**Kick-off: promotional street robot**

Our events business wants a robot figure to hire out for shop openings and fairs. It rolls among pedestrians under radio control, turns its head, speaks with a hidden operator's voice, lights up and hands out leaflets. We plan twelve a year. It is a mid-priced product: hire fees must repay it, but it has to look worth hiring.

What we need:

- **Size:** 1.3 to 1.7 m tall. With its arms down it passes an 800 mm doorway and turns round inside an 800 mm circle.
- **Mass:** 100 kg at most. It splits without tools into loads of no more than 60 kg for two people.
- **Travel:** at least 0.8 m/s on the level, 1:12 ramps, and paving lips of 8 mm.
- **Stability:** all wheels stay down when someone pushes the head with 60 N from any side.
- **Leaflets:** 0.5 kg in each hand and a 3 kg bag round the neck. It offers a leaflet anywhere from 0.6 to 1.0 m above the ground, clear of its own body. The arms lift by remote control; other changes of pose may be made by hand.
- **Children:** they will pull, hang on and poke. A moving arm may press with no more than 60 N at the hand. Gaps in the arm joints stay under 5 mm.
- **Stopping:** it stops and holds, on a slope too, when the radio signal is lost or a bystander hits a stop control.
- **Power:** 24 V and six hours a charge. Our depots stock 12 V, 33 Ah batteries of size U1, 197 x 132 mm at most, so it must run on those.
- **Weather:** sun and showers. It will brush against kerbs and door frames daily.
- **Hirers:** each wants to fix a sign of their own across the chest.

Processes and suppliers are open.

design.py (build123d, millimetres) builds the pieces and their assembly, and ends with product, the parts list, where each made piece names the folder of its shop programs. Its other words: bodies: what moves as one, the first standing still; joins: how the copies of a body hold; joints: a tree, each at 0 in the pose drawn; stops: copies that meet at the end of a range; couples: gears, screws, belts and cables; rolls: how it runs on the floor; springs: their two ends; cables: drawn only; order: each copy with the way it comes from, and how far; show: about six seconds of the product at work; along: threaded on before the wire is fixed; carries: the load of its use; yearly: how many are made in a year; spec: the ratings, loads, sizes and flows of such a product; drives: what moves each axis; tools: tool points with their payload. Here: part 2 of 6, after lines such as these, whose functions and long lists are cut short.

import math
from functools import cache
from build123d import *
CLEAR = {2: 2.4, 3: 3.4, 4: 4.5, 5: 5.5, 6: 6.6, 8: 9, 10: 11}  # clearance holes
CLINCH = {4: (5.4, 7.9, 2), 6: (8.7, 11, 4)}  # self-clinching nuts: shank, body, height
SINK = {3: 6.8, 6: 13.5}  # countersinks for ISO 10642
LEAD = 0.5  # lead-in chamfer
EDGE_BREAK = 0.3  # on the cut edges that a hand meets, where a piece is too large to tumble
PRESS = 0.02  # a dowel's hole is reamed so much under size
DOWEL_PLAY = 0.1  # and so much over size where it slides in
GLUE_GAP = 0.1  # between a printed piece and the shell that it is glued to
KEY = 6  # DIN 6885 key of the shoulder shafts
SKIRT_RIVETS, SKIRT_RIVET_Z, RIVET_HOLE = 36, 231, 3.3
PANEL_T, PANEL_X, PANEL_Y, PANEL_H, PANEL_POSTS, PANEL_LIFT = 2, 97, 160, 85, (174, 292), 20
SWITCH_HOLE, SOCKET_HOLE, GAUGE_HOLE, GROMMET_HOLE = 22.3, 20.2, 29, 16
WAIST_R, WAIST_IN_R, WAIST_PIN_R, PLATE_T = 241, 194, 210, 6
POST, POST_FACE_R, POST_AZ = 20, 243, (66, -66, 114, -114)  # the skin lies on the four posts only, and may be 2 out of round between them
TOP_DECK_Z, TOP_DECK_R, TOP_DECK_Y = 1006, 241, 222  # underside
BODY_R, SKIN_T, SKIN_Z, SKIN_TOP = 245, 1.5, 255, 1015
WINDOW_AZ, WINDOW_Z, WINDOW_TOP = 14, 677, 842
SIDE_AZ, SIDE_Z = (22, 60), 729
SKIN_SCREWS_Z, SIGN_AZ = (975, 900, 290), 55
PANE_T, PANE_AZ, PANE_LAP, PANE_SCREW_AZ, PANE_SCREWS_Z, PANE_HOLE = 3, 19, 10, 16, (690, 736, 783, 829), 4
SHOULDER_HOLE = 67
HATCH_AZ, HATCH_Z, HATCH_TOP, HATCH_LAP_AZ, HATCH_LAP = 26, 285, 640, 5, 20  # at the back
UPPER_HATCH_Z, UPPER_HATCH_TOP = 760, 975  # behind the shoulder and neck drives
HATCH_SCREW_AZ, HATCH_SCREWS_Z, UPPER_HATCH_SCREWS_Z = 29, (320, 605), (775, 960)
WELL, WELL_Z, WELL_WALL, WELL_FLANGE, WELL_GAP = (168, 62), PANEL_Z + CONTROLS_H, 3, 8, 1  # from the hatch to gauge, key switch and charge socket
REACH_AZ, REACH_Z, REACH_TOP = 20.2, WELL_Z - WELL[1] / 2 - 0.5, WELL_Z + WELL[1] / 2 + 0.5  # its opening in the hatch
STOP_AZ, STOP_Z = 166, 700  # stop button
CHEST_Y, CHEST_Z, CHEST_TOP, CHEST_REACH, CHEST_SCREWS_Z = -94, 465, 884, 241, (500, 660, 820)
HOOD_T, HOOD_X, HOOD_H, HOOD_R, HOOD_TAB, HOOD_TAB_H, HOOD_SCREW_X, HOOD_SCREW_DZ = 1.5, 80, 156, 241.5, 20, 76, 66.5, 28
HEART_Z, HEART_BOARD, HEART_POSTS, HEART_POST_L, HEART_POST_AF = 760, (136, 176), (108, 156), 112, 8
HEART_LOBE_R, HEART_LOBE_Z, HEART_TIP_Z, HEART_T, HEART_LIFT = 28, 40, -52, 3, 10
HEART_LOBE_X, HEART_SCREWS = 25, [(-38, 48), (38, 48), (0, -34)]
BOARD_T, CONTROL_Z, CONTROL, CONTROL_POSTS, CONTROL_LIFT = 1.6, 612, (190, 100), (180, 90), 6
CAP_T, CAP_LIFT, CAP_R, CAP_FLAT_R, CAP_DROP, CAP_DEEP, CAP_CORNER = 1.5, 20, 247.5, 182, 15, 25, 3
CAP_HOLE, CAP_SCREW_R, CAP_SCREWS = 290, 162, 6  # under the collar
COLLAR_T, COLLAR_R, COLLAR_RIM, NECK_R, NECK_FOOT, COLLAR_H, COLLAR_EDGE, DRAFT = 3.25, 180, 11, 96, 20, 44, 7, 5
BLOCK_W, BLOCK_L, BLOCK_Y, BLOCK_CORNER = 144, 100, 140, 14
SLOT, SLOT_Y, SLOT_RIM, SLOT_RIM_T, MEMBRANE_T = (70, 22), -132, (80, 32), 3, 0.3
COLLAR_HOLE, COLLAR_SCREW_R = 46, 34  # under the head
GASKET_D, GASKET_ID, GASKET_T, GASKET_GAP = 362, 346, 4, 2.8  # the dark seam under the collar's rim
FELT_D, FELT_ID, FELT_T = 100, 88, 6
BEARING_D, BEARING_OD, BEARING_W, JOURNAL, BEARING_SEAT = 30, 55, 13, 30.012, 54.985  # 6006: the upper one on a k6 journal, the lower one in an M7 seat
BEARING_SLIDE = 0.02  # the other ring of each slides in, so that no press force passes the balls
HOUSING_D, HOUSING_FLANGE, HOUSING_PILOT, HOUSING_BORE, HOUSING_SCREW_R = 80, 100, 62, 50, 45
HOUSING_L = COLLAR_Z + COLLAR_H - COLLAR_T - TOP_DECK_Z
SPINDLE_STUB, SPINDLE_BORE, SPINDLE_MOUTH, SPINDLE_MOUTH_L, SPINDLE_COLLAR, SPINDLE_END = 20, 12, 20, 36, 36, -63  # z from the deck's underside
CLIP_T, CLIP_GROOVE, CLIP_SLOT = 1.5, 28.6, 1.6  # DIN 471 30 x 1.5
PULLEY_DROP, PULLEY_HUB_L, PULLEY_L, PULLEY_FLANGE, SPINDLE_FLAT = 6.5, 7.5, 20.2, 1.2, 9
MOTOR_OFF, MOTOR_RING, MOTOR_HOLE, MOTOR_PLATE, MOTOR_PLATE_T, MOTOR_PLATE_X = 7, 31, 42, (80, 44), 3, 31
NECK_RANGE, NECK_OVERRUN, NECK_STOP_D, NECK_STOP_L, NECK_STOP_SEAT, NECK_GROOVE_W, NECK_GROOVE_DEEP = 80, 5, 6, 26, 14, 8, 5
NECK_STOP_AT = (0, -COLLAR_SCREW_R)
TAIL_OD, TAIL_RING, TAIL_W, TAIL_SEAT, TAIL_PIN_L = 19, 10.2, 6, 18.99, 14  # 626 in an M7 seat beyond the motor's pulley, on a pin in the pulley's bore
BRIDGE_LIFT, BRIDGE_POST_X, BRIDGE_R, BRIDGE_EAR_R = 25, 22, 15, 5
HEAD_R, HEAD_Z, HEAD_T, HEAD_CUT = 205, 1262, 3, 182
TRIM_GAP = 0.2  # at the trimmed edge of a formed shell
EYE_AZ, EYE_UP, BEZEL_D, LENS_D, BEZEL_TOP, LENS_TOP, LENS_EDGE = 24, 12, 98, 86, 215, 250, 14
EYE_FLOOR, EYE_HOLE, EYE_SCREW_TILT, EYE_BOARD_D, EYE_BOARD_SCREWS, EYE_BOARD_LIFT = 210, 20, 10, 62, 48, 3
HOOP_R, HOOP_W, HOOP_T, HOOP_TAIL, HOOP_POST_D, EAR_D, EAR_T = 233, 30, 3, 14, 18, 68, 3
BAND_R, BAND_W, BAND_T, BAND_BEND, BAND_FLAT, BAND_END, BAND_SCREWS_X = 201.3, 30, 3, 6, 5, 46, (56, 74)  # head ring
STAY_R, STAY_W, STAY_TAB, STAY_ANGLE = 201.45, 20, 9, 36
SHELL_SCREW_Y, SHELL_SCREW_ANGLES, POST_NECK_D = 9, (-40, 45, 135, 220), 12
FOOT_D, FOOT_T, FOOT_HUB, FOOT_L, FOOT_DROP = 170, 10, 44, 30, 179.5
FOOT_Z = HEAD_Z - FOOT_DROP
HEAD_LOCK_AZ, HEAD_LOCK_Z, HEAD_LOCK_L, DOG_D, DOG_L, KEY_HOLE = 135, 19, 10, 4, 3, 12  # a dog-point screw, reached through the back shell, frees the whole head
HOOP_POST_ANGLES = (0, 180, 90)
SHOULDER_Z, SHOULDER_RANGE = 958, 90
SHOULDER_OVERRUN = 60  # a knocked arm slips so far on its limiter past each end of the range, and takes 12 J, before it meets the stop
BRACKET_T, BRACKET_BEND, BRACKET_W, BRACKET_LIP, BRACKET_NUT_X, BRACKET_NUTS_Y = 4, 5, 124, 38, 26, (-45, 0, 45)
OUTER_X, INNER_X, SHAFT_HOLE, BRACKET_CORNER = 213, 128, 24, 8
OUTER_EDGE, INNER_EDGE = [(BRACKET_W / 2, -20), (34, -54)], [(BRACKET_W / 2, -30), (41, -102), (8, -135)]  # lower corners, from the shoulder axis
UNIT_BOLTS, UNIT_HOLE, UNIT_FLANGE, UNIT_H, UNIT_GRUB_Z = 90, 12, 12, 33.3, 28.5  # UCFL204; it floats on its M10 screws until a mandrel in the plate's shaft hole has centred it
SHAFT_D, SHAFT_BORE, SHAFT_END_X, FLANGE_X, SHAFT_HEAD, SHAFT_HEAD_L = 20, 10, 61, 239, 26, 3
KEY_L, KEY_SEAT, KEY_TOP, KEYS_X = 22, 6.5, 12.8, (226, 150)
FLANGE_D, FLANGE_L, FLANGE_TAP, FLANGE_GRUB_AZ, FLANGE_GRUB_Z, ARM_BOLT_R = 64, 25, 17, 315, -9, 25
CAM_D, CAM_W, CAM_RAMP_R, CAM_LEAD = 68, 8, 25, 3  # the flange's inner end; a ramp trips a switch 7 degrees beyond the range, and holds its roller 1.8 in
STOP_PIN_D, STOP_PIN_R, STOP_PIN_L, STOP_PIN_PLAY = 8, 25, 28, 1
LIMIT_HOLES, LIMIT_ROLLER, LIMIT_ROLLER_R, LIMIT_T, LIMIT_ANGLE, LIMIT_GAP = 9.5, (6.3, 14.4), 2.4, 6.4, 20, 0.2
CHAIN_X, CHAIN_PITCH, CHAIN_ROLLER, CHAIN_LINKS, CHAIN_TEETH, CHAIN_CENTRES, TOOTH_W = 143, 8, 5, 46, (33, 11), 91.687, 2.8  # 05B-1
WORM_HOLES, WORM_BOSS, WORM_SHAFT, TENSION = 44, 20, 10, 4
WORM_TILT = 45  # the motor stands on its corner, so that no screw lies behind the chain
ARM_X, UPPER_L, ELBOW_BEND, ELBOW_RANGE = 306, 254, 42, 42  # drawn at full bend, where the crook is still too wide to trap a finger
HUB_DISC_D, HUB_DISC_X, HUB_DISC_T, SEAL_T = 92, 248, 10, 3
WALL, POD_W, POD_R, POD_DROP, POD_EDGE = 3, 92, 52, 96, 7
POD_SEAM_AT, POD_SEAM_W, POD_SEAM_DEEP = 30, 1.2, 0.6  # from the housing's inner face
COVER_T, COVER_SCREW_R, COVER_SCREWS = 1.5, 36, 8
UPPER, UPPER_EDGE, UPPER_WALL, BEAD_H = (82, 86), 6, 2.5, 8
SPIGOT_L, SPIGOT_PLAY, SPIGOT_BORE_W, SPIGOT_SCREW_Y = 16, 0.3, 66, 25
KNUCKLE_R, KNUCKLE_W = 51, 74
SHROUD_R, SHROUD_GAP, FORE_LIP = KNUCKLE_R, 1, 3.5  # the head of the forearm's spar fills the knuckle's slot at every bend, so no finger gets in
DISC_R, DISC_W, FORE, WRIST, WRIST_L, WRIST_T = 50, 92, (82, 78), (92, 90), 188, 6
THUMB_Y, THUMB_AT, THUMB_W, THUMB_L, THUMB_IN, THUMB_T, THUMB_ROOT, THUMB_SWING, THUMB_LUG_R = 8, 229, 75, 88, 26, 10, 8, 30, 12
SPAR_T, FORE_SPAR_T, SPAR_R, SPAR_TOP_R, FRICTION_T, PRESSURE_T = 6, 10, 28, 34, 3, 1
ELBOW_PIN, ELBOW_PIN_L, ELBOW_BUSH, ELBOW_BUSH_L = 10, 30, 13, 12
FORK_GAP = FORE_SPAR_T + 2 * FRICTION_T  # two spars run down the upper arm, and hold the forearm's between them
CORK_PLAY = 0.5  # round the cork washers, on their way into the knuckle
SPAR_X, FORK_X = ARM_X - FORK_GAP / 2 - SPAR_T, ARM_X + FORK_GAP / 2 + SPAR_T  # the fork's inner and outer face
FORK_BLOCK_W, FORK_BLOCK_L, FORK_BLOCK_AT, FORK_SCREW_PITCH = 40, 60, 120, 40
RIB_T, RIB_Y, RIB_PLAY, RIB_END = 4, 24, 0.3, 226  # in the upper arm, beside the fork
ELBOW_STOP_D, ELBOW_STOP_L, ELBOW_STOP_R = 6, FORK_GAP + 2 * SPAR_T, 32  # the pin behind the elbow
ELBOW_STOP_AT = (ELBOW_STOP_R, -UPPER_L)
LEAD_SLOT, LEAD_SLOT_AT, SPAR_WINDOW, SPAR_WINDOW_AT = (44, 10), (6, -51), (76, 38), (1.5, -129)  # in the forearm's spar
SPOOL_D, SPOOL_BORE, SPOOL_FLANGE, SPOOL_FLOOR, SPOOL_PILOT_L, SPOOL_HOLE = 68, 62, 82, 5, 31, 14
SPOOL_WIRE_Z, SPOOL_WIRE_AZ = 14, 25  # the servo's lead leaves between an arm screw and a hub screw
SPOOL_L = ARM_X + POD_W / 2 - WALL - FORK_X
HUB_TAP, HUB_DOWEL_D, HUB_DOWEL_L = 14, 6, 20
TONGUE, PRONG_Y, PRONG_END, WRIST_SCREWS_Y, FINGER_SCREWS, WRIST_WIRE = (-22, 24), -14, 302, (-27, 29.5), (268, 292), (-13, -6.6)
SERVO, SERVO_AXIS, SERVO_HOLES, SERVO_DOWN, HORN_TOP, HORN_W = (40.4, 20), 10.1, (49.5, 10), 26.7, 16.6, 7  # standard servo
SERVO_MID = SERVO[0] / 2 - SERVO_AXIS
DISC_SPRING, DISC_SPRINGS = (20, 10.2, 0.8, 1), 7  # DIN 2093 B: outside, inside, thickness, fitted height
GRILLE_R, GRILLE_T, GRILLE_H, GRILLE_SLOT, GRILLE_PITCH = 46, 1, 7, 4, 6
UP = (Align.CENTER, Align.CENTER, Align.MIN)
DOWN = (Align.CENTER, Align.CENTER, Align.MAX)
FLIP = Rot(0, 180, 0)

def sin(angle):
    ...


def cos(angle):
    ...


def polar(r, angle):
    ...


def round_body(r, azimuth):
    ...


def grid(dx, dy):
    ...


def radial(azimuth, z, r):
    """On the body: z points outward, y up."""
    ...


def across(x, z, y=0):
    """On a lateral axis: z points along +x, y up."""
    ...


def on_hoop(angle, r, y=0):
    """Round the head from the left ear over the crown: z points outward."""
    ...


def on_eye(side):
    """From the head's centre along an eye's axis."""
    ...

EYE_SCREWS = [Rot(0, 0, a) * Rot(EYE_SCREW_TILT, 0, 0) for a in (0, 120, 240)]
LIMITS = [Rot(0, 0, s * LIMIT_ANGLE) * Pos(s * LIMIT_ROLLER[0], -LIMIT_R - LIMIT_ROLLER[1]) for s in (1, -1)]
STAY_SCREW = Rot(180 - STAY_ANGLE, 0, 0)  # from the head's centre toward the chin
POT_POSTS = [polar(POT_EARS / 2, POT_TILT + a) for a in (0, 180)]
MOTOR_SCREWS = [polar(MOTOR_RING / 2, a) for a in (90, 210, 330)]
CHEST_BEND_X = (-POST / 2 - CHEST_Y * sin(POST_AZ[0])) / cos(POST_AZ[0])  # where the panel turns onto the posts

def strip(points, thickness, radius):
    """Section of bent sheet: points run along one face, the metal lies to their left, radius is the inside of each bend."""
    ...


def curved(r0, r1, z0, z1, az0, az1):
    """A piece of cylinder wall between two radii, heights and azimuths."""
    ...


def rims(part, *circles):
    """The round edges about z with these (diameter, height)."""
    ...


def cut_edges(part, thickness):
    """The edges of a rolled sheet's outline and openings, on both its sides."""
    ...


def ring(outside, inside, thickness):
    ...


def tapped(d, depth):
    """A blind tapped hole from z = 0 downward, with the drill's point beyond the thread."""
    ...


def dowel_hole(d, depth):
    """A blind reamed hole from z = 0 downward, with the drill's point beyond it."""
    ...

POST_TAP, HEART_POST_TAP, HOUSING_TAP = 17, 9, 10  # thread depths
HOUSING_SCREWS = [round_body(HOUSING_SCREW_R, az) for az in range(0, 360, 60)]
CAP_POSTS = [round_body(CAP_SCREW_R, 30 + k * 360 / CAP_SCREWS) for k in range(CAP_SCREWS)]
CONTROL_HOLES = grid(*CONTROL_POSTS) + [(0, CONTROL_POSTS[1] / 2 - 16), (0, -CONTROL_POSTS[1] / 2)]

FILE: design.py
def make_speaker_hood():
    """The black recess behind a side window: wall, floor and roof; about the body's axis, at half its height."""
    face, half, gap = CHEST_Y - PANEL_T, HOOD_H / 2, 0.5
    with BuildPart() as hood:
        extrude(Plane.XZ * strip([(HOOD_R, half), (HOOD_X, half), (HOOD_X, -half), (HOOD_R, -half)], HOOD_T, HOOD_T), HOOD_R, both=True)
        with BuildSketch():
            bend = CHEST_BEND_X - PANEL_T
            Polygon((0, face - gap), (0, -BODY_R), (BODY_R, -BODY_R), (BODY_R, face - gap - (BODY_R - bend) * cos(POST_AZ[0]) / sin(POST_AZ[0])), (bend, face - gap), align=None)
            Circle(HOOD_R, mode=Mode.INTERSECT)
            with Locations((0, -BODY_R)):
                Rectangle(4 * BODY_R, 2 * (BODY_R - math.sqrt(HOOD_R ** 2 - (HOOD_X + 4 * HOOD_T) ** 2)), mode=Mode.SUBTRACT)
        extrude(amount=half, both=True, mode=Mode.INTERSECT)
        with Locations((HOOD_X, face, 0)):  # reliefs beside the tab
            Box(2 * HOOD_T, 8 * HOOD_T, HOOD_TAB_H + 4 * HOOD_T, mode=Mode.SUBTRACT)
        extrude(strip([(HOOD_X + HOOD_T, face - HOOD_TAB), (HOOD_X + HOOD_T, face), (HOOD_X - HOOD_TAB, face)], HOOD_T, HOOD_T), HOOD_TAB_H / 2, both=True)
        with Locations(*[Pos(HOOD_SCREW_X, face, k * HOOD_SCREW_DZ) * Rot(90, 0, 0) for k in (1, -1)]):
            Cylinder(CLEAR[4] / 2, HOOD_T, align=UP, mode=Mode.SUBTRACT)
    return hood.part


def make_heart_post():
    """Holds the heart board close behind the pane."""
    with BuildPart() as post:
        with BuildSketch():
            RegularPolygon(HEART_POST_AF / 2, 6, major_radius=False)
        extrude(amount=HEART_POST_L)
        with Locations(FLIP, Pos(0, 0, HEART_POST_L)):
            add(tapped(4, HEART_POST_TAP), mode=Mode.SUBTRACT)
    return post.part


def heart_outline():
    """Two round lobes and their tangents down to the tip."""
    centre, tip = Vector(HEART_LOBE_X, HEART_LOBE_Z), Vector(0, HEART_TIP_Z)
    reach = (centre - tip).length
    touch = tip + (centre - tip).rotate(Axis.Z, -math.degrees(math.asin(HEART_LOBE_R / reach))) * (math.sqrt(reach ** 2 - HEART_LOBE_R ** 2) / reach)
    with BuildSketch(mode=Mode.PRIVATE) as heart:
        Polygon(tip, touch, centre, (-centre.X, centre.Y), (-touch.X, touch.Y), align=None)
        with Locations(centre, (-centre.X, centre.Y)):
            Circle(HEART_LOBE_R)
    return heart.sketch


def make_heart():
    """Red diffuser in front of the LEDs."""
    with BuildPart() as heart:
        extrude(heart_outline(), HEART_T)
        with Locations(*HEART_SCREWS):
            Cylinder(CLEAR[3] / 2, HEART_T, align=UP, mode=Mode.SUBTRACT)
    return heart.part


def make_heart_board():
    with BuildPart() as board:
        with BuildSketch():
            Rectangle(*HEART_BOARD)
            with Locations(*grid(*HEART_POSTS)):
                Circle(4.3 / 2, mode=Mode.SUBTRACT)
            with Locations(*HEART_SCREWS):
                Circle(3.2 / 2, mode=Mode.SUBTRACT)
        extrude(amount=BOARD_T)
    return board.part


def make_control_board():
    """Microcontroller, three joint bridges and their relay, servo supply, lamp and contactor switches."""
    with BuildPart() as board:
        with BuildSketch():
            Rectangle(*CONTROL)
            with Locations(*CONTROL_HOLES):
                Circle(3.2 / 2, mode=Mode.SUBTRACT)
        extrude(amount=BOARD_T)
    return board.part


SKIN_SCREWS = [(az, z) for az in POST_AZ for z in SKIN_SCREWS_Z]
PANE_SCREWS = [(s * PANE_SCREW_AZ, z) for s in (1, -1) for z in PANE_SCREWS_Z]
HATCH_SCREWS, UPPER_HATCH_SCREWS = [[(180 + s * HATCH_SCREW_AZ, z) for s in (1, -1) for z in heights] for heights in (HATCH_SCREWS_Z, UPPER_HATCH_SCREWS_Z)]
SIGN_SCREWS = [(s * SIGN_AZ, z) for s in (1, -1) for z in SKIN_SCREWS_Z[:2]]  # they hold a hirer's sign across the chest
SKIN_NUTS = HATCH_SCREWS + UPPER_HATCH_SCREWS + SIGN_SCREWS
HATCHES = [(HATCH_Z, HATCH_TOP), (UPPER_HATCH_Z, UPPER_HATCH_TOP)]
WINDOWS = [(WINDOW_Z, WINDOW_TOP, -WINDOW_AZ, WINDOW_AZ), (SIDE_Z, WINDOW_TOP, *SIDE_AZ), (SIDE_Z, WINDOW_TOP, -SIDE_AZ[1], -SIDE_AZ[0])]
SKIN_HOLES = [([(90, SHOULDER_Z), (-90, SHOULDER_Z)], SHOULDER_HOLE), (SKIN_SCREWS, CLEAR[5]), (PANE_SCREWS, RIVET_HOLE), (SKIN_NUTS, CLINCH[4][0]), ([(STOP_AZ, STOP_Z)], SWITCH_HOLE)]


def make_body_skin():
    """Rolled, with the welded seam at the back; about the body's axis, heights from the floor."""
    with BuildPart() as skin:
        add(curved(BODY_R - SKIN_T, BODY_R, SKIN_Z, SKIN_TOP, -180, 180))
        for z0, z1, az0, az1 in WINDOWS + [(*heights, 180 - HATCH_AZ, 180 + HATCH_AZ) for heights in HATCHES]:
            add(curved(BODY_R - 5, BODY_R + 5, z0, z1, az0, az1), mode=Mode.SUBTRACT)
        chamfer(cut_edges(skin, SKIN_T), EDGE_BREAK)  # both ends, the windows and the hatchways, inside and out
        for places, d in SKIN_HOLES:
            with Locations(*[radial(az, z, BODY_R) for az, z in places]):
                Cylinder(d / 2, 20, mode=Mode.SUBTRACT)
    return skin.part


def make_pane():
    """Smoked acrylic, bent hot to the inside of the skin; its holes are wide, and the rivets swell on washers."""
    with BuildPart() as pane:
        add(curved(BODY_R - SKIN_T - PANE_T, BODY_R - SKIN_T, WINDOW_Z - PANE_LAP, WINDOW_TOP + PANE_LAP, -PANE_AZ, PANE_AZ))
        with Locations(*[radial(az, z, BODY_R) for az, z in PANE_SCREWS]):
            Cylinder(PANE_HOLE / 2, 20, mode=Mode.SUBTRACT)
    return pane.part


def back_cover(z0, z1, screws, opening=None):
    """A sheet that laps an opening in the skin's back."""
    with BuildPart(mode=Mode.PRIVATE) as cover:
        add(curved(BODY_R, BODY_R + SKIN_T, z0 - HATCH_LAP, z1 + HATCH_LAP, 180 - HATCH_AZ - HATCH_LAP_AZ, 180 + HATCH_AZ + HATCH_LAP_AZ))
        if opening:
            add(opening, mode=Mode.SUBTRACT)
        chamfer(cut_edges(cover, SKIN_T), EDGE_BREAK)
        with Locations(*[radial(az, z, BODY_R) for az, z in screws]):
            Cylinder(CLEAR[4] / 2, 20, mode=Mode.SUBTRACT)
    return cover.part


def make_hatch():
    """Comes off without a tool, for the brakes' hand releases, the battery plug and the waist knobs."""
    with BuildPart() as hatch:
        add(back_cover(HATCH_Z, HATCH_TOP, HATCH_SCREWS, curved(BODY_R - 5, BODY_R + 5, REACH_Z, REACH_TOP, 180 - REACH_AZ, 180 + REACH_AZ)))
    return hatch.part


def make_upper_hatch():
    """For the chains, the belt, the limiters and the potentiometers."""
    with BuildPart() as hatch:
        add(back_cover(UPPER_HATCH_Z, UPPER_HATCH_TOP, UPPER_HATCH_SCREWS))
    return hatch.part


def make_hatch_well():
    """Shuts the way round the controls into the power bay; its lip covers the hatch's cut edge. About the body's axis."""
    (half, high), floor, lip = [size / 2 for size in WELL], PANEL_Y + WELL_GAP, BODY_R + 2 * SKIN_T
    wide, root, seat = half + WELL_FLANGE, BODY_R - WELL_WALL - 1.2 * WELL_FLANGE, BODY_R - GLUE_GAP
    knee = math.sqrt(BODY_R ** 2 - wide ** 2) - WELL_WALL
    with BuildPart() as well:
        with BuildSketch(Plane.XZ):
            Polygon((0, -high), (root, -high), (BODY_R - WELL_WALL, -high - WELL_FLANGE), (seat, -high - WELL_FLANGE),
                    (seat, high + WELL_FLANGE), (BODY_R - WELL_WALL, high + WELL_FLANGE), (root, high), (0, high), align=None)
        revolve(axis=Axis.Z)
        with BuildSketch():
            Polygon((half, floor), (half, knee - WELL_FLANGE), (wide, knee), (wide, lip), (-wide, lip), (-wide, knee), (-half, knee - WELL_FLANGE), (-half, floor), align=None)
        extrude(amount=WELL[1], both=True, mode=Mode.INTERSECT)
        with BuildSketch():
            Circle(lip)
            with Locations((0, floor)):
                Rectangle(WELL[0], BODY_R, align=(Align.CENTER, Align.MIN), mode=Mode.INTERSECT)
        extrude(amount=high, both=True)
        with BuildSketch(Plane.XZ):
            RectangleRounded(WELL[0] - 2 * WELL_WALL, WELL[1] - 2 * WELL_WALL, WELL_WALL)
        extrude(amount=-lip, mode=Mode.SUBTRACT)
    return well.part


def cap_section():
    """Flat, shallow cone and a rim that laps over the skin, so that rain runs off outside; z = 0 is the flat's underside, and z runs into the cap."""
    return strip([(CAP_R - CAP_T, CAP_DEEP), (CAP_R - CAP_T, CAP_DROP), (CAP_FLAT_R, 0), (CAP_HOLE / 2, 0)], CAP_T, CAP_CORNER)


def make_shoulder_cap():
    with BuildPart() as cap:
        revolve(Plane.XZ * cap_section(), Axis.Z)
        chamfer(rims(cap, (2 * CAP_R, CAP_DEEP), (2 * (CAP_R - CAP_T), CAP_DEEP)), EDGE_BREAK)
        with Locations(*CAP_POSTS):
            Cylinder(CLEAR[4] / 2, CAP_T, align=DOWN, mode=Mode.SUBTRACT)
    return cap.part


def collar_body(inset, below=0):
    """The collar's outside (inset 0) or the room in it: rim, shallow cone, neck, and the block over the neck motor, blended into the cone."""
    lean, top, blend = sin(DRAFT) / cos(DRAFT), COLLAR_H - inset, COLLAR_EDGE - COLLAR_T + inset
    rim, foot = (COLLAR_R - inset - lean * (COLLAR_RIM - inset), COLLAR_RIM - inset), (NECK_R - inset, NECK_FOOT - inset)
    edge, fall = (foot[0] - lean * (top - foot[1]), top), (foot[1] - rim[1]) / (rim[0] - foot[0])
    with BuildPart(mode=Mode.PRIVATE) as body:
        with BuildSketch(Plane.XZ) as section:
            Polygon((0, -below), (COLLAR_R - inset + lean * below, -below), rim, (0, rim[1] + fall * rim[0]), align=None)
            fillet(section.vertices().sort_by_distance(rim)[0], COLLAR_EDGE - inset)
        revolve(axis=Axis.Z)
        with BuildPart(mode=Mode.PRIVATE) as block:
            with BuildSketch(), Locations((0, BLOCK_Y - BLOCK_L / 2)):
                RectangleRounded(BLOCK_W - 2 * inset, BLOCK_L - 2 * inset, BLOCK_CORNER - inset)
            extrude(amount=top - 1, taper=DRAFT)
            fillet(block.edges().group_by(Axis.Z)[-1], COLLAR_EDGE - inset)
        add(block.part)
        fillet(body.edges(Select.NEW), blend)
        with BuildSketch(Plane.XZ) as neck:
            toe = (foot[0] + COLLAR_EDGE, foot[1] - fall * COLLAR_EDGE)
            Polygon((0, 0), (toe[0], 0), toe, foot, edge, (0, top), align=None)
            fillet(neck.vertices().sort_by_distance(edge)[0], COLLAR_EDGE - inset)
            fillet(neck.vertices().sort_by_distance(foot)[0], blend)
        revolve(axis=Axis.Z)
    return body.part


COLLAR_SCREWS = [round_body(COLLAR_SCREW_R, az) for az in range(30, 360, 60)]


def make_collar():
    with BuildPart() as collar:
        add(collar_body(0))
        add(collar_body(COLLAR_T, 1), mode=Mode.SUBTRACT)
        split(bisect_by=Plane.XY.offset(GASKET_GAP))
        with BuildSketch():
            Circle(COLLAR_HOLE / 2)
            with Locations(*COLLAR_SCREWS):
                Circle(CLEAR[4] / 2)
            with Locations(NECK_STOP_AT):
                Circle(CLEAR[6] / 2)
            with Locations((0, SLOT_Y)):  # the microphone listens here
                SlotOverall(*SLOT)
        extrude(amount=COLLAR_H, mode=Mode.SUBTRACT)
    return collar.part


CONE_RUN = COLLAR_R - COLLAR_RIM * sin(DRAFT) / cos(DRAFT) - NECK_R
CONE_FALL = (NECK_FOOT - COLLAR_RIM) / CONE_RUN
ON_SLOT = Pos(0, SLOT_Y, NECK_FOOT + (SLOT_Y + NECK_R) * CONE_FALL) * Rot(math.degrees(math.atan(CONE_FALL)), 0, 0)  # square to the collar's cone


def make_slot_rim():
    """Stands proud round the microphone's slot, and turns the rain aside; its bars carry the membrane."""
    with BuildPart() as rim:
        with BuildSketch():
            SlotOverall(*SLOT_RIM)
        extrude(amount=SLOT_RIM_T, both=True)
        chamfer(rim.edges().group_by(Axis.Z)[-1], SLOT_RIM_T / 2)
        add(Pos(0, 0, GLUE_GAP) * ON_SLOT.inverse() * collar_body(0), mode=Mode.SUBTRACT)
        with BuildSketch():  # spigot
            SlotOverall(SLOT[0] - 2, SLOT[1] - 2)
        extrude(amount=SLOT_RIM_T, both=True)
        with BuildSketch(), GridLocations(GRILLE_PITCH, 0, 9, 1):
            SlotOverall(SLOT[1] - 8, GRILLE_SLOT, rotation=90)
        extrude(amount=SLOT_RIM_T, both=True, mode=Mode.SUBTRACT)
    return rim.part


def make_collar_gasket():
    """Cellular rubber; keeps rain from running in under the collar."""
    return ring(GASKET_D, GASKET_ID, GASKET_T)


def make_neck_felt():
    return ring(FELT_D, FELT_ID, FELT_T)  # wipes on the head's foot, and keeps rain from the bearings


# ---------------------------------------------------------------- neck and head
def make_neck_housing():
    """Stands in the top deck; a 6006 bearing sits in each end, and the neck's stop pin in its top."""
    with BuildPart() as housing:
        Cylinder(HOUSING_PILOT / 2, PLATE_T, align=UP)
        with Locations((0, 0, PLATE_T)):
            Cylinder(HOUSING_FLANGE / 2, PLATE_T, align=UP)
            Cylinder(HOUSING_D / 2, HOUSING_L - PLATE_T, align=UP)
        Cylinder(HOUSING_BORE / 2, HOUSING_L, align=UP, mode=Mode.SUBTRACT)
        Cylinder(BEARING_SEAT / 2, BEARING_W, align=UP, mode=Mode.SUBTRACT)
        with Locations((0, 0, HOUSING_L)):
            Cylinder((BEARING_OD + BEARING_SLIDE) / 2, BEARING_W, align=DOWN, mode=Mode.SUBTRACT)
        chamfer(rims(housing, (BEARING_SEAT, 0), (BEARING_OD + BEARING_SLIDE, HOUSING_L), (HOUSING_PILOT, 0), (HOUSING_D, HOUSING_L)), LEAD)
        with Locations(*HOUSING_SCREWS):
            Cylinder(CLEAR[4] / 2, 2 * PLATE_T, align=UP, mode=Mode.SUBTRACT)
        with Locations(*[(x, y, HOUSING_L) for x, y in COLLAR_SCREWS]):
            add(tapped(4, HOUSING_TAP), mode=Mode.SUBTRACT)
        with Locations((*NECK_STOP_AT, HOUSING_L)):
            add(dowel_hole(NECK_STOP_D, NECK_STOP_SEAT), mode=Mode.SUBTRACT)
    return housing.part


SPINDLE_SEAT = FOOT_Z - TOP_DECK_Z
SPINDLE_TOP = SPINDLE_SEAT + FOOT_L
SPINDLE_FLAT_L, SLIP, BORE_EDGE = 8, 0.03, 1  # the flat under the limiter's screw; play of a slip fit; chamfer where a cable leaves a bore


def make_neck_spindle():
    """Hollow for the eyes' cable; z = 0 at the deck's underside."""
    with BuildPart() as spindle:
        for d, z0, z1 in ((SPINDLE_STUB - SLIP, SPINDLE_END, -PULLEY_DROP), (BEARING_D - BEARING_SLIDE, -PULLEY_DROP, HOUSING_L - BEARING_W), (JOURNAL, HOUSING_L - BEARING_W, HOUSING_L),
                          (SPINDLE_COLLAR, HOUSING_L, SPINDLE_SEAT), (BEARING_D - SLIP, SPINDLE_SEAT, SPINDLE_TOP)):
            with Locations((0, 0, z0)):
                Cylinder(d / 2, z1 - z0, align=UP)
        with Locations((0, 0, -CLIP_SLOT)):
            add(ring(SPINDLE_COLLAR, CLIP_GROOVE, CLIP_SLOT), mode=Mode.SUBTRACT)
        with Locations((0, 0, SPINDLE_TOP)):
            Hole(SPINDLE_BORE / 2)
            Cylinder(SPINDLE_MOUTH / 2, SPINDLE_MOUTH_L, align=DOWN, mode=Mode.SUBTRACT)
        chamfer(rims(spindle, (SPINDLE_STUB - SLIP, SPINDLE_END), (BEARING_D - BEARING_SLIDE, -PULLEY_DROP), (BEARING_D - SLIP, SPINDLE_TOP), (SPINDLE_MOUTH, SPINDLE_TOP)), LEAD)
        chamfer(rims(spindle, (SPINDLE_BORE, SPINDLE_END), (SPINDLE_BORE, SPINDLE_TOP - SPINDLE_MOUTH_L)), BORE_EDGE)
        with Locations(radial(HEAD_LOCK_AZ, SPINDLE_SEAT + HEAD_LOCK_Z, 0)):
            Cylinder((DOG_D + DOWEL_PLAY) / 2, SPINDLE_COLLAR, align=UP, mode=Mode.SUBTRACT)
        with Locations(radial(0, -PULLEY_DROP - LEAD - SPINDLE_FLAT_L / 2, SPINDLE_FLAT)):
            Box(SPINDLE_STUB, SPINDLE_FLAT_L, 2, align=UP, mode=Mode.SUBTRACT)
    return spindle.part


BRIDGE_POSTS = [(BRIDGE_POST_X, 0), (-BRIDGE_POST_X, 0)]


def make_motor_plate():
    """About the neck motor's middle; its slots tension the belt."""
    with BuildPart() as plate:
        with BuildSketch():
            RectangleRounded(*MOTOR_PLATE, 4)
            with Locations((0, -MOTOR_OFF)):
                Circle(12.4 / 2, mode=Mode.SUBTRACT)
            with Locations(*MOTOR_SCREWS):
                Circle(CLEAR[3] / 2, mode=Mode.SUBTRACT)
            with Locations((MOTOR_PLATE_X, 0), (-MOTOR_PLATE_X, 0)):
                SlotCenterToCenter(TENSION, CLEAR[4], rotation=90, mode=Mode.SUBTRACT)
        extrude(amount=MOTOR_PLATE_T)
        with Locations((0, -MOTOR_OFF, MOTOR_PLATE_T)), Locations(*BRIDGE_POSTS):
            CounterSinkHole(CLEAR[3] / 2, SINK[3] / 2, MOTOR_PLATE_T, 90)
    return plate.part


def make_motor_bridge():
    """Hangs on the motor plate; its bearing takes the belt's pull off the gearbox."""
    with BuildPart() as bridge:
        with BuildSketch():
            Circle(BRIDGE_R)
            SlotCenterToCenter(2 * BRIDGE_POST_X, 2 * BRIDGE_EAR_R)
            Circle(TAIL_SEAT / 2, mode=Mode.SUBTRACT)
            with Locations(*BRIDGE_POSTS):
                Circle(CLEAR[3] / 2, mode=Mode.SUBTRACT)
        extrude(amount=TAIL_W)
    return bridge.part


BAND_SCREWS = [(s * x, 0) for s in (1, -1) for x in BAND_SCREWS_X]
STAY_FOOT_SCREWS = [(0, -x) for x, _ in BAND_SCREWS]
FOOT_SCREWS = BAND_SCREWS + STAY_FOOT_SCREWS
NECK_GROOVE_REACH = NECK_RANGE + NECK_OVERRUN


def make_head_foot():
    """Closes the head below, and is locked to the spindle by one screw; the ends of its groove meet the stop pin just beyond the neck's range."""
    with BuildPart() as foot:
        Cylinder(FOOT_D / 2, FOOT_T, align=UP)
        Cylinder(FOOT_HUB / 2, FOOT_L, align=UP)
        Hole(BEARING_D / 2)
        chamfer(rims(foot, (BEARING_D, 0), (BEARING_D, FOOT_L), (FOOT_HUB, FOOT_L), (FOOT_D, 0)), LEAD)
        with Locations(radial(HEAD_LOCK_AZ, HEAD_LOCK_Z, 0)):
            Cylinder(6 / 2, FOOT_HUB, align=UP, mode=Mode.SUBTRACT)
        with BuildSketch():
            SlotArc(Edge.make_circle(COLLAR_SCREW_R, start_angle=270 - NECK_GROOVE_REACH, end_angle=270 + NECK_GROOVE_REACH), NECK_GROOVE_W)
        extrude(amount=NECK_GROOVE_DEEP, dir=(0, 0, 1), mode=Mode.SUBTRACT)
        with Locations(*FOOT_SCREWS):
            Cylinder(4 / 2, FOOT_T, align=UP, mode=Mode.SUBTRACT)
    return foot.part


def make_head_ring():
    """A rolled strip behind the seam of the head's halves; its ends lie on the foot."""
    floor, bend = FOOT_T - FOOT_DROP, BAND_BEND + BAND_T
    turn = math.degrees(math.atan2(BAND_FLAT, BAND_R - bend) + math.acos((-floor - bend) / math.hypot(BAND_FLAT, BAND_R - bend)))
    out, along = Vector(sin(turn), -cos(turn)), Vector(-cos(turn), -sin(turn))
    centre = out * (BAND_R - bend) + along * BAND_FLAT
    with BuildPart() as band:
        with BuildSketch(Plane.XZ):
            with BuildLine():
                for less in (0, BAND_T):
                    a, b, c = out * (BAND_R - less), centre + out * (bend - less), Vector(centre.X, floor + less)
                    ThreePointArc(a, (0, BAND_R - less), (-a.X, a.Y))
                    for s in (1, -1):
                        Line((s * a.X, a.Y), (s * b.X, b.Y))
                        RadiusArc((s * b.X, b.Y), (s * c.X, c.Y), s * (bend - less))
                        Line((s * c.X, c.Y), (s * BAND_END, c.Y))
                for s in (1, -1):
                    Line((s * BAND_END, floor), (s * BAND_END, floor + BAND_T))
            make_face()
        extrude(amount=BAND_W / 2, both=True)
        with Locations(*[on_hoop(a, BAND_R) for a in HOOP_POST_ANGLES]):
            Cylinder(CLEAR[6] / 2, 4 * BAND_T, mode=Mode.SUBTRACT)
        with Locations(*[on_hoop(a, BAND_R, s * SHELL_SCREW_Y) for s in (-1, 1) for a in SHELL_SCREW_ANGLES]):
            Cylinder(3 / 2, 4 * BAND_T, mode=Mode.SUBTRACT)
        with Locations(*[(x, y, floor) for x, y in BAND_SCREWS]):
            Cylinder(CLEAR[4] / 2, BAND_T, align=UP, mode=Mode.SUBTRACT)
    return band.part


def make_head_stay():
    """Props a half of the head against a push from the front or the back; about the head's centre, toward -y."""
    floor, seat, along = FOOT_T - FOOT_DROP, Vector(-sin(STAY_ANGLE), -cos(STAY_ANGLE)) * STAY_R, Vector(-cos(STAY_ANGLE), sin(STAY_ANGLE))
    with BuildPart() as stay:
        section = strip([seat + along * STAY_TAB, seat + along * ((floor - seat.Y) / along.Y), (-BAND_END, floor)], BAND_T, BAND_T)
        extrude(Plane.YZ * section, STAY_W / 2, both=True)
        with Locations(STAY_SCREW * Pos(0, 0, STAY_R)):
            Cylinder(3 / 2, BAND_T, align=DOWN, mode=Mode.SUBTRACT)
        with Locations(*[(0, -y, floor) for y in BAND_SCREWS_X]):
            Cylinder(CLEAR[4] / 2, BAND_T, align=UP, mode=Mode.SUBTRACT)
    return stay.part


SHELL_SINK_R, SHELL_SINK, POST_NOTCH, EYE_WIRE_HOLE = HEAD_R - 0.4, SINK[3], POST_NECK_D + 0.5, 12
SHELL_SCREWS = [on_hoop(a, SHELL_SINK_R, -SHELL_SCREW_Y) for a in SHELL_SCREW_ANGLES] + [STAY_SCREW * Pos(0, 0, SHELL_SINK_R)]


KEY_WAY = Rot(0, 0, HEAD_LOCK_AZ - 180) * Rot(90 + math.degrees(math.asin((FOOT_DROP - HEAD_LOCK_Z) / (HEAD_R - HEAD_T / 2))), 0, 0) * Pos(0, 0, HEAD_R)


def head_half(eyes, key_ways=()):
    """Half of the ball, toward -y; the seam lies under the hoop."""
    with BuildPart() as half:
        with BuildSketch():
            Circle(HEAD_R)
            Circle(HEAD_R - HEAD_T, mode=Mode.SUBTRACT)
            Rectangle(HEAD_R, HEAD_R, align=(Align.MIN, Align.MAX), mode=Mode.INTERSECT)
        revolve(axis=Axis.Y)
        split(bisect_by=Plane.XY.offset(-HEAD_CUT))
        split(bisect_by=Plane.XZ.offset(TRIM_GAP))
        with Locations(*[on_hoop(a, HEAD_R) for a in HOOP_POST_ANGLES]):
            Cylinder(POST_NOTCH / 2, 4 * HEAD_T, mode=Mode.SUBTRACT)
        with Locations(*SHELL_SCREWS):
            CounterSinkHole(CLEAR[3] / 2, SHELL_SINK / 2, 2 * HEAD_T, 90)
        for side in eyes:
            with Locations(on_eye(side) * Pos(0, 0, HEAD_R)):
                Cylinder(EYE_WIRE_HOLE / 2, 4 * HEAD_T, mode=Mode.SUBTRACT)
            with Locations(*[on_eye(side) * screw * Pos(0, 0, HEAD_R) for screw in EYE_SCREWS]):
                Cylinder(CLEAR[4] / 2, 4 * HEAD_T, mode=Mode.SUBTRACT)
        for place in key_ways:
            with Locations(place):
                Cylinder(KEY_HOLE / 2, 4 * HEAD_T, mode=Mode.SUBTRACT)
    return half.part


def make_face_shell():
    return head_half((1, -1))


def make_back_shell():
    return head_half((), [KEY_WAY])


EYE_BOARD_HOLES = [(s * EYE_BOARD_SCREWS / 2, 0) for s in (1, -1)]
LENS_SEAT, BEZEL_EDGE = LENS_D + 0.4, 2

def make_eye_barrel():
    """About the head's centre: its back lies on the ball, the lens stands in its mouth."""
    with BuildPart() as barrel:
        Cylinder(BEZEL_D / 2, BEZEL_TOP, align=UP)
        Sphere(HEAD_R, mode=Mode.SUBTRACT)
        with Locations((0, 0, EYE_FLOOR)):
            Cylinder(LENS_SEAT / 2, BEZEL_TOP - EYE_FLOOR, align=UP, mode=Mode.SUBTRACT)
            Hole(EYE_HOLE / 2, HEAD_R)
        chamfer(rims(barrel, (BEZEL_D, BEZEL_TOP)), BEZEL_EDGE)
        chamfer(rims(barrel, (LENS_SEAT, BEZEL_TOP)), LEAD)
        with Locations(*[screw * Pos(0, 0, EYE_FLOOR) for screw in EYE_SCREWS]):
            Cylinder(4 / 2, 12, mode=Mode.SUBTRACT)
        with Locations(*[(x, y, EYE_FLOOR) for x, y in EYE_BOARD_HOLES]):
            Hole(3 / 2, 12)
    return barrel.part


def make_eye_board():
    """LEDs behind the lens."""
    with BuildPart() as board:
        with BuildSketch():
            Circle(EYE_BOARD_D / 2)
            with Locations(*EYE_BOARD_HOLES):
                Circle(3.2 / 2, mode=Mode.SUBTRACT)
        extrude(amount=BOARD_T)
    return board.part


HOOP_POST_TOP = math.sqrt(HOOP_R ** 2 - (HOOP_POST_D / 2 - LEAD) ** 2)


def make_hoop_post():
    """Stands on the head ring, and carries the hoop; tapped M6 right through."""
    with BuildPart() as post:
        with Locations((0, 0, BAND_R)):
            Cylinder(POST_NECK_D / 2, HEAD_R - BAND_R, align=UP)
        with Locations((0, 0, HEAD_R)):
            Cylinder(HOOP_POST_D / 2, HOOP_POST_TOP - HEAD_R, align=UP)
        Cylinder(6 / 2, HOOP_R, align=UP, mode=Mode.SUBTRACT)
        chamfer(rims(post, (HOOP_POST_D, HOOP_POST_TOP), (POST_NECK_D, BAND_R)), LEAD)
    return post.part


def make_hoop():
    with BuildPart() as hoop:
        with BuildSketch(Plane.XY.rotated((0, HOOP_TAIL, 0))), Locations((HOOP_R + HOOP_T / 2, 0)):
            Rectangle(HOOP_T, HOOP_W)
        revolve(axis=-Axis.Y, revolution_arc=180 + 2 * HOOP_TAIL)
        chamfer(cut_edges(hoop, HOOP_T), EDGE_BREAK)
        with Locations(*[on_hoop(a, HOOP_R) for a in HOOP_POST_ANGLES]):
            Cylinder(CLEAR[6] / 2, 4 * HOOP_T, mode=Mode.SUBTRACT)
    return hoop.part


def make_ear_disc():
    return ring(EAR_D, CLEAR[6], EAR_T)


# ---------------------------------------------------------------- shoulder drives
def bearing_plate(edge):
    """An angle under the top deck with a flange bearing's holes; x = 0 is its outer face, on the shoulder axis."""
    top = TOP_DECK_Z - SHOULDER_Z
    side = [(BRACKET_W / 2, top), *edge]
    with BuildPart(mode=Mode.PRIVATE) as plate:
        extrude(Plane.XZ * strip([(0, edge[-1][1]), (0, top), (-BRACKET_LIP, top)], BRACKET_T, BRACKET_BEND), BRACKET_W / 2, both=True)
        with BuildSketch(Plane.YZ) as outline:
            Polygon(*[(-y, z) for y, z in side], *side[::-1], align=None)
            fillet([v for v in outline.vertices() if v.Y < 0], BRACKET_CORNER)
        extrude(amount=-BRACKET_LIP, mode=Mode.INTERSECT)
        with BuildSketch(Plane.YZ):
            Circle(SHAFT_HOLE / 2)
            with Locations((UNIT_BOLTS / 2, 0), (-UNIT_BOLTS / 2, 0)):
                Circle(CLEAR[10] / 2)
        extrude(amount=-BRACKET_T, mode=Mode.SUBTRACT)
        with Locations(*[(-BRACKET_NUT_X, y, top) for y in BRACKET_NUTS_Y]):
            Hole(CLINCH[6][0] / 2, BRACKET_T)
    return plate.part


LIMIT_SCREWS = [switch * Pos(s * LIMIT_HOLES / 2, 0) for switch in LIMITS for s in (1, -1)]


def make_outer_plate():
    """With the stop pin's slot and the limit switches' holes."""
    reach = SHOULDER_RANGE / 2 + SHOULDER_OVERRUN - math.degrees(STOP_PIN_PLAY / STOP_PIN_R)
    with BuildPart() as plate:
        add(bearing_plate(OUTER_EDGE))
        with BuildSketch(Plane.YZ):
            SlotArc(Edge.make_circle(STOP_PIN_R, start_angle=270 - reach, end_angle=270 + reach), STOP_PIN_D + 2 * STOP_PIN_PLAY)
            with Locations(*LIMIT_SCREWS):
                Circle(2 / 2)
        extrude(amount=-BRACKET_T, mode=Mode.SUBTRACT)
    return plate.part


def make_inner_plate():
    """With the worm motor's slots, which tension the chain."""
    with BuildPart() as plate:
        add(bearing_plate(INNER_EDGE))
        with BuildSketch(Plane.YZ):
            with Locations(*POT_POSTS):
                Circle(4 / 2)
            with Locations((0, -CHAIN_CENTRES)):
                SlotCenterToCenter(TENSION, WORM_BOSS + 1, rotation=90)
                with Locations(*[Vector(at).rotate(Axis.Z, WORM_TILT) for at in grid(WORM_HOLES, WORM_HOLES)]):
                    SlotCenterToCenter(TENSION, CLEAR[5], rotation=90)
        extrude(amount=-BRACKET_T, mode=Mode.SUBTRACT)
    return plate.part


def make_shoulder_shaft():
    """20 h8, hollow for the servo's cable; z = 0 under its head."""
    end = SHAFT_END_X - FLANGE_X
    with BuildPart() as shaft:
        Cylinder((SHAFT_D - SLIP) / 2, -end, align=DOWN)
        Cylinder((SHAFT_HEAD - SLIP) / 2, SHAFT_HEAD_L, align=UP)
        Hole(SHAFT_BORE / 2)
        chamfer(rims(shaft, (SHAFT_D - SLIP, end), (SHAFT_HEAD - SLIP, SHAFT_HEAD_L)), LEAD)
        chamfer(rims(shaft, (SHAFT_BORE, end), (SHAFT_BORE, SHAFT_HEAD_L)), BORE_EDGE)
        with BuildSketch(Plane.XZ.offset(-KEY_SEAT)), Locations(*[(0, x - FLANGE_X) for x in KEYS_X]):
            SlotOverall(KEY_L, KEY, rotation=90)
        extrude(amount=-KEY, mode=Mode.SUBTRACT)
    return shaft.part


ARM_BOLTS = [polar(ARM_BOLT_R, a) for a in range(0, 360, 90)]
HUB_SCREWS = [polar(ARM_BOLT_R, a) for a in range(45, 360, 90)]
STOP_PIN_AT, HUB_DOWEL_AT = polar(STOP_PIN_R, -SHOULDER_RANGE / 2), polar(ARM_BOLT_R, 135)
CAM_VALLEY = SHOULDER_RANGE / 2 + LIMIT_ANGLE - CAM_LEAD  # to each side of the stop pin


def make_shoulder_flange():
    """Keyed behind the shaft's head; the arm is screwed to it: four M6 and a dowel on a circle of 50. It holds the stop pin right up to the plate, and its rim works the limit switches."""
    middle = -SHOULDER_RANGE / 2
    with BuildPart() as flange:
        with BuildSketch(Plane.XY.offset(-FLANGE_L)):
            Circle(CAM_D / 2)
            SlotArc(Edge.make_circle(FLANGE_D / 2 + CAM_RAMP_R, start_angle=middle - CAM_VALLEY, end_angle=middle + CAM_VALLEY), 2 * CAM_RAMP_R, mode=Mode.SUBTRACT)
        extrude(amount=CAM_W)
        Cylinder(FLANGE_D / 2, FLANGE_L - CAM_W, align=DOWN)
        Hole(SHAFT_D / 2)
        chamfer(rims(flange, (SHAFT_D, 0), (SHAFT_D, -FLANGE_L), (FLANGE_D, 0)), LEAD)
        Box(KEY, KEY_TOP, FLANGE_L, align=(Align.CENTER, Align.MIN, Align.MAX), mode=Mode.SUBTRACT)
        with Locations(*ARM_BOLTS):
            add(tapped(6, FLANGE_TAP), mode=Mode.SUBTRACT)
        with Locations(STOP_PIN_AT):
            Hole((STOP_PIN_D - PRESS) / 2)
        with Locations(HUB_DOWEL_AT):
            Hole((HUB_DOWEL_D + DOWEL_PLAY) / 2)
        with Locations(radial(FLANGE_GRUB_AZ, FLANGE_GRUB_Z, 0)):
            Cylinder(8 / 2, FLANGE_D, align=UP, mode=Mode.SUBTRACT)
    return flange.part


# ---------------------------------------------------------------- arms
HUB_L = SPAR_X - FLANGE_X


def make_shoulder_hub():
    """Passes the skin; its disc shows between body and arm."""
    disc = HUB_DISC_X - FLANGE_X
    with BuildPart() as hub:
        Cylinder(FLANGE_D / 2, HUB_L, align=UP)
        with Locations((0, 0, disc)):
            Cylinder(HUB_DISC_D / 2, HUB_DISC_T, align=UP)
        Hole(SHAFT_HEAD / 2)
        chamfer(rims(hub, (SHAFT_HEAD, 0), (SHAFT_HEAD, HUB_L), (FLANGE_D, 0), (FLANGE_D, HUB_L)), LEAD)
        chamfer(rims(hub, (HUB_DISC_D, disc), (HUB_DISC_D, disc + HUB_DISC_T)), 2 * LEAD)
        with Locations(*ARM_BOLTS):
            Hole(CLEAR[6] / 2)
        with Locations(*[(x, y, HUB_L) for x, y in HUB_SCREWS]):  # hold the arm together while it is off the robot
            add(tapped(4, HUB_TAP), mode=Mode.SUBTRACT)
        with Locations(Pos(HUB_DOWEL_AT) * FLIP):  # clocks the arm on its flange
            add(dowel_hole(HUB_DOWEL_D, HUB_DOWEL_L / 2), mode=Mode.SUBTRACT)
    return hub.part


def make_hub_washer():
    """Felt; keeps the hub's disc from scoring the skin."""
    return ring(HUB_DISC_D - 4, FLANGE_D + 0.4, SEAL_T)


COVER_HOLES = [polar(COVER_SCREW_R, (k + 0.5) * 360 / COVER_SCREWS) for k in range(COVER_SCREWS)]
POD_SCREWS = [polar(COVER_SCREW_R, a) for a in (0, 180)]
SPOOL_PILOT, SPOOL_FLANGE_T, SPOOL_WIRE_D = SHAFT_HEAD - SLIP, 6, 14


def shoulder_holes():
    """For the screws that pass spool and fork."""
    with BuildSketch(mode=Mode.PRIVATE) as holes:
        for places, d in ((ARM_BOLTS, CLEAR[6]), (HUB_SCREWS, CLEAR[4])):
            with Locations(*places):
                Circle(d / 2)
    return holes.sketch


def make_shoulder_spool():
    """Its pilot centres the fork on the hub; it clamps the two together, and carries the shoulder housing on its flange."""
    with BuildPart() as spool:
        Cylinder(SPOOL_PILOT / 2, SPOOL_PILOT_L, align=DOWN)
        Cylinder(SPOOL_D / 2, SPOOL_L, align=UP)
        with Locations((0, 0, SPOOL_L)):
            Cylinder(SPOOL_FLANGE / 2, SPOOL_FLANGE_T, align=DOWN)
            Cylinder(SPOOL_BORE / 2, SPOOL_L - SPOOL_FLOOR, align=DOWN, mode=Mode.SUBTRACT)
            Hole(SPOOL_HOLE / 2)
            with Locations(*COVER_HOLES, *POD_SCREWS):
                Hole(3 / 2, SPOOL_FLANGE_T)
        chamfer(rims(spool, (SPOOL_PILOT, -SPOOL_PILOT_L), (SPOOL_BORE, SPOOL_L), (SPOOL_FLANGE, SPOOL_L), (SPOOL_D, 0)), LEAD)
        extrude(shoulder_holes(), SPOOL_FLOOR, mode=Mode.SUBTRACT)
        with Locations(radial(SPOOL_WIRE_AZ, SPOOL_WIRE_Z, 0)):
            Cylinder(SPOOL_WIRE_D / 2, SPOOL_D, align=UP, mode=Mode.SUBTRACT)
    return spool.part


def eared_disc():
    """The elbow's friction face, drawn out into an ear round the stop pin."""
    ear = ELBOW_STOP_D + 1
    lean = math.degrees(math.acos((SPAR_R - ear) / ELBOW_STOP_R))
    (x0, y0), (x1, y1) = polar(SPAR_R, lean), polar(ear, lean)
    with BuildSketch(mode=Mode.PRIVATE) as disc:
        Circle(SPAR_R)
        Polygon((x0, -y0), (ELBOW_STOP_R + x1, -y1), (ELBOW_STOP_R + x1, y1), (x0, y0), align=None)
        with Locations((ELBOW_STOP_R, 0)):
            Circle(ear)
    return disc.sketch


FORK_SCREWS = [(0, s * FORK_SCREW_PITCH / 2 - FORK_BLOCK_AT) for s in (1, -1)]


def fork_spar(pivot, pin):
    """From the shoulder axis down to these holes for the elbow's pivot screw and stop pin."""
    lean = math.degrees(math.asin((SPAR_TOP_R - SPAR_R) / UPPER_L))
    (x0, y0), (x1, y1) = polar(SPAR_TOP_R, -lean), polar(SPAR_R, -lean)
    with BuildPart() as spar:
        with BuildSketch():
            Polygon((-x0, y0), (-x1, y1 - UPPER_L), (x1, y1 - UPPER_L), (x0, y0), align=None)
            Circle(SPAR_TOP_R)
            Circle(SHAFT_HEAD / 2 + 0.15, mode=Mode.SUBTRACT)
            add(shoulder_holes(), mode=Mode.SUBTRACT)
            with Locations(*FORK_SCREWS):
                Circle(CLEAR[6] / 2, mode=Mode.SUBTRACT)
            with Locations((0, -UPPER_L)):
                add(eared_disc())
                Circle(pivot / 2, mode=Mode.SUBTRACT)
            with Locations(ELBOW_STOP_AT):
                Circle(pin / 2, mode=Mode.SUBTRACT)
        extrude(amount=SPAR_T)
    return spar.part


def make_upper_spar():
    """The fork's inner side: the pivot screw is threaded into it, the stop pin pressed."""
    return fork_spar(8, ELBOW_STOP_D - PRESS)


def make_outer_spar():
    """The fork's outer side: it bears the far ends of screw and pin, and gives to the disc springs below the block."""
    return fork_spar(ELBOW_PIN + DOWEL_PLAY, ELBOW_STOP_D + DOWEL_PLAY)


def make_fork_ring():
    """Between the spars at the shoulder."""
    with BuildPart() as spacer:
        Cylinder(SPAR_TOP_R, FORK_GAP, align=UP)
        Hole(SHAFT_HEAD / 2)
        chamfer(spacer.edges().filter_by(GeomType.CIRCLE), LEAD)
        extrude(shoulder_holes(), FORK_GAP, mode=Mode.SUBTRACT)
    return spacer.part


def make_fork_block():
    """Ties the spars half way down, so that they bend sideways as one."""
    with BuildPart() as block:
        Box(FORK_GAP, FORK_BLOCK_W, FORK_BLOCK_L, align=UP)
        with Locations(*[across(0, (FORK_BLOCK_L + s * FORK_SCREW_PITCH) / 2) for s in (1, -1)]):
            Cylinder(CLEAR[6] / 2, FORK_GAP, mode=Mode.SUBTRACT)
    return block.part


def d_shape(r, drop):
    with BuildSketch(mode=Mode.PRIVATE) as outline:
        Circle(r)
        Rectangle(2 * r, drop, align=(Align.CENTER, Align.MAX))
    return outline.sketch


SPIGOT_SCREW_Z = SPIGOT_L / 2 - POD_DROP


def make_shoulder_housing():
    """On the shoulder axis, +x outward. It is printed standing, so the room in it and the hub's hole have sloping roofs."""
    room, eave, ridge, bore = POD_R - WALL, 47, 12, FLANGE_D / 2 + LEAD
    with BuildPart() as housing:
        extrude(Plane.YZ * d_shape(POD_R, POD_DROP), POD_W / 2, both=True)
        fillet([e for e in housing.faces().filter_by(Axis.X).edges() if e.center().Z > 1 - POD_DROP], POD_EDGE)
        with BuildSketch(Plane.YZ.offset(POD_SEAM_AT - POD_W / 2)):  # the seam
            add(d_shape(POD_R + POD_SEAM_DEEP, POD_DROP))
            add(d_shape(POD_R - POD_SEAM_DEEP, POD_DROP), mode=Mode.SUBTRACT)
        extrude(amount=POD_SEAM_W / 2, both=True, mode=Mode.SUBTRACT)
        with BuildPart(mode=Mode.SUBTRACT):
            with BuildSketch(Plane.YZ):
                Polygon((-room, -POD_DROP), (room, -POD_DROP), (room, 0), (eave, ridge), (ridge, eave), (-ridge, eave), (-eave, ridge), (-room, 0), align=None)
            extrude(amount=POD_W / 2, both=True)
            with BuildSketch():
                RectangleRounded(POD_W - 2 * WALL, 2 * room, POD_EDGE - WALL)
            extrude(amount=POD_DROP, both=True, mode=Mode.INTERSECT)
        with BuildSketch(Plane.YZ):  # toward the body
            Circle(bore)
            Polygon(polar(bore, 45), (4, bore * math.sqrt(2) - 4), (-4, bore * math.sqrt(2) - 4), polar(bore, 135), align=None)
            with Locations((SPIGOT_SCREW_Y, SPIGOT_SCREW_Z), (-SPIGOT_SCREW_Y, SPIGOT_SCREW_Z)):
                Circle(3.2 / 2)
        extrude(amount=-POD_W / 2, mode=Mode.SUBTRACT)
        with BuildSketch(Plane.YZ):  # under the cover
            with Locations(*COVER_HOLES):
                Circle(CLEAR[3] / 2)
            with Locations(*ARM_BOLTS, *HUB_SCREWS):
                RegularPolygon(5.5, 8, major_radius=False, rotation=22.5)
        extrude(amount=POD_W / 2, mode=Mode.SUBTRACT)
        with Locations(*[across(POD_W / 2, z, y) for y, z in POD_SCREWS]):  # under the cover
            CounterSinkHole(CLEAR[3] / 2, SHELL_SINK / 2, WALL, 90)
    return housing.part


def make_shoulder_cover():
    with BuildPart() as cover:
        with BuildSketch() as outline:
            add(d_shape(POD_R - POD_EDGE, POD_DROP - POD_EDGE))
            fillet(outline.vertices().group_by(Axis.Y)[0], 4)
            with Locations(*COVER_HOLES):
                Circle(CLEAR[3] / 2, mode=Mode.SUBTRACT)
        extrude(amount=COVER_T)
    return cover.part


def make_upper_arm():
    """Spigot, bead, square sleeve and the elbow's knuckle; about the shoulder axis."""
    spigot = (POD_W - 2 * (WALL + SPIGOT_PLAY), 2 * (POD_R - WALL - SPIGOT_PLAY))
    bore = (UPPER[0] - 2 * UPPER_WALL, UPPER[1] - 2 * UPPER_WALL)
    elbow, flare, inside = Plane.YZ.shift_origin((0, 0, -UPPER_L)), WALL + SPIGOT_PLAY, KNUCKLE_R - 4
    with BuildPart() as arm:
        with BuildSketch(Plane.XY.offset(-POD_DROP)):
            RectangleRounded(*spigot, POD_EDGE - flare)
        with BuildSketch(Plane.XY.offset(-POD_DROP - flare)):
            RectangleRounded(POD_W, 2 * POD_R, POD_EDGE)
        loft(ruled=True)
        extrude(arm.faces().sort_by(Axis.Z)[0], BEAD_H - flare)
        extrude(arm.faces().sort_by(Axis.Z)[-1], SPIGOT_L)
        chamfer(arm.edges().group_by(Axis.Z)[-1], LEAD)
        with BuildSketch(Plane.XY.offset(-POD_DROP)):
            RectangleRounded(*UPPER, UPPER_EDGE)
        extrude(amount=POD_DROP - UPPER_L)
        with Locations(across(0, -UPPER_L)):
            Cylinder(KNUCKLE_R, KNUCKLE_W)
        with Locations(across(KNUCKLE_W / 2, -UPPER_L), across(-KNUCKLE_W / 2 - DISC_W, -UPPER_L)):  # room for the forearm's discs
            Cylinder(KNUCKLE_R + LEAD, DISC_W, align=UP, mode=Mode.SUBTRACT)
        with BuildSketch(Plane.XY.offset(-POD_DROP)):
            RectangleRounded(*bore, UPPER_EDGE - UPPER_WALL)
        extrude(amount=POD_DROP - UPPER_L, mode=Mode.SUBTRACT)
        Box(SPIGOT_BORE_W, bore[1], 2 * POD_DROP, mode=Mode.SUBTRACT)
        with BuildSketch(elbow):  # the room in the knuckle
            Polygon((-bore[1] / 2 + 2, 28), (-inside, 10), (-inside, -6), (-6, -inside), (6, -inside), (inside, -6), (inside, 10), (bore[1] / 2 - 2, 28), align=None)
        extrude(amount=KNUCKLE_W / 2, both=True, mode=Mode.SUBTRACT)
        with Locations(across(0, -UPPER_L)):  # the head of the forearm's spar turns in this slot
            Cylinder(SHROUD_R + SHROUD_GAP, FORE_SPAR_T + 2 * SHROUD_GAP, mode=Mode.SUBTRACT)
        with Locations((0, 0, -UPPER_L)):  # the cork washers on that spar come in from below
            Box(FORK_GAP + 2 * CORK_PLAY, 2 * (SPAR_R + CORK_PLAY), SHROUD_R + SHROUD_GAP, align=DOWN, mode=Mode.SUBTRACT)
        with BuildSketch(Plane.XY.offset(-RIB_END)):  # four ribs hand a push on the shell to the fork
            with Locations(*grid(FORK_X - SPAR_X + 2 * RIB_PLAY + RIB_T, RIB_Y + bore[1] / 2)):
                Rectangle(RIB_T, bore[1] / 2 - RIB_Y)
        extrude(amount=RIB_END - POD_DROP + SPIGOT_L)
        with Locations(*[across(x, SPIGOT_SCREW_Z, y) for x, y in grid(POD_W, 2 * SPIGOT_SCREW_Y)]):
            Cylinder(2.3 / 2, POD_W - SPIGOT_BORE_W, mode=Mode.SUBTRACT)
    return arm.part


def make_friction_washer():
    return ring(2 * SPAR_R, ELBOW_BUSH + 0.3, FRICTION_T)  # glued to the forearm's spar, round the end of its bush


def make_pressure_washer():
    """Under the disc springs; a second one takes up the cork's wear."""
    return ring(DISC_SPRING[0] + 4, ELBOW_PIN + 0.3, PRESSURE_T)


SERVO_SCREWS = [(x - SERVO_MID, y) for x, y in grid(*SERVO_HOLES)]
WRIST_TAP = 9


def make_forearm_spar():
    """About the elbow, running down -z: a round head flush with the knuckle, with slots for the stop pin and the servo's lead, shoulders for the sleeve, a window that the servo slides into from the side, lead and all, and a prong in the finger."""
    shoulder, nose, back, front = WRIST_L - WRIST_T, THUMB_AT + 21, FORE[1] / 2 - WALL - 1, WALL + FORE_LIP + LEAD - FORE[1] / 2
    short = math.degrees(STOP_PIN_PLAY / ELBOW_STOP_R)
    with BuildPart() as spar:
        with BuildSketch(Plane.YZ):
            Polygon((TONGUE[0], 0), (front, -shoulder), (TONGUE[0], -shoulder), (TONGUE[0], -PRONG_END), (PRONG_Y, -PRONG_END),
                    (PRONG_Y, -nose), (TONGUE[1] - 6, -nose), (TONGUE[1], 6 - nose), (TONGUE[1], -shoulder), (back, -shoulder), (TONGUE[1], 0), align=None)
            Circle(SHROUD_R)
            Circle(ELBOW_BUSH / 2, mode=Mode.SUBTRACT)
            SlotArc(Edge.make_circle(ELBOW_STOP_R, start_angle=short, end_angle=ELBOW_RANGE - short), ELBOW_STOP_D + 2 * STOP_PIN_PLAY, mode=Mode.SUBTRACT)
            for size, at in ((LEAD_SLOT, LEAD_SLOT_AT), (SPAR_WINDOW, SPAR_WINDOW_AT)):
                with Locations(at):
                    SlotOverall(*size, rotation=90, mode=Mode.SUBTRACT)
            with Locations((THUMB_Y - SERVO[1] / 2 - 0.25, SERVO_MID - THUMB_AT)):
                Rectangle(2 * SERVO[1], SERVO[0] + 0.5, align=(Align.MIN, Align.CENTER), mode=Mode.SUBTRACT)
            with Locations(*[(THUMB_Y + y, -THUMB_AT - x) for x, y in SERVO_SCREWS]):
                Circle(4 / 2, mode=Mode.SUBTRACT)
        extrude(amount=FORE_SPAR_T / 2, both=True)
        chamfer([e for side in spar.faces().filter_by(Axis.X) for e in side.outer_wire().edges()], EDGE_BREAK)
        with Locations(*[Pos(0, y, -shoulder) * FLIP for y in WRIST_SCREWS_Y]):
            add(tapped(3, WRIST_TAP), mode=Mode.SUBTRACT)
        with Locations(*[radial(0, -d, -PRONG_Y) for d in FINGER_SCREWS]):
            Cylinder(3 / 2, PRONG_Y - TONGUE[0], align=UP, mode=Mode.SUBTRACT)
    return spar.part
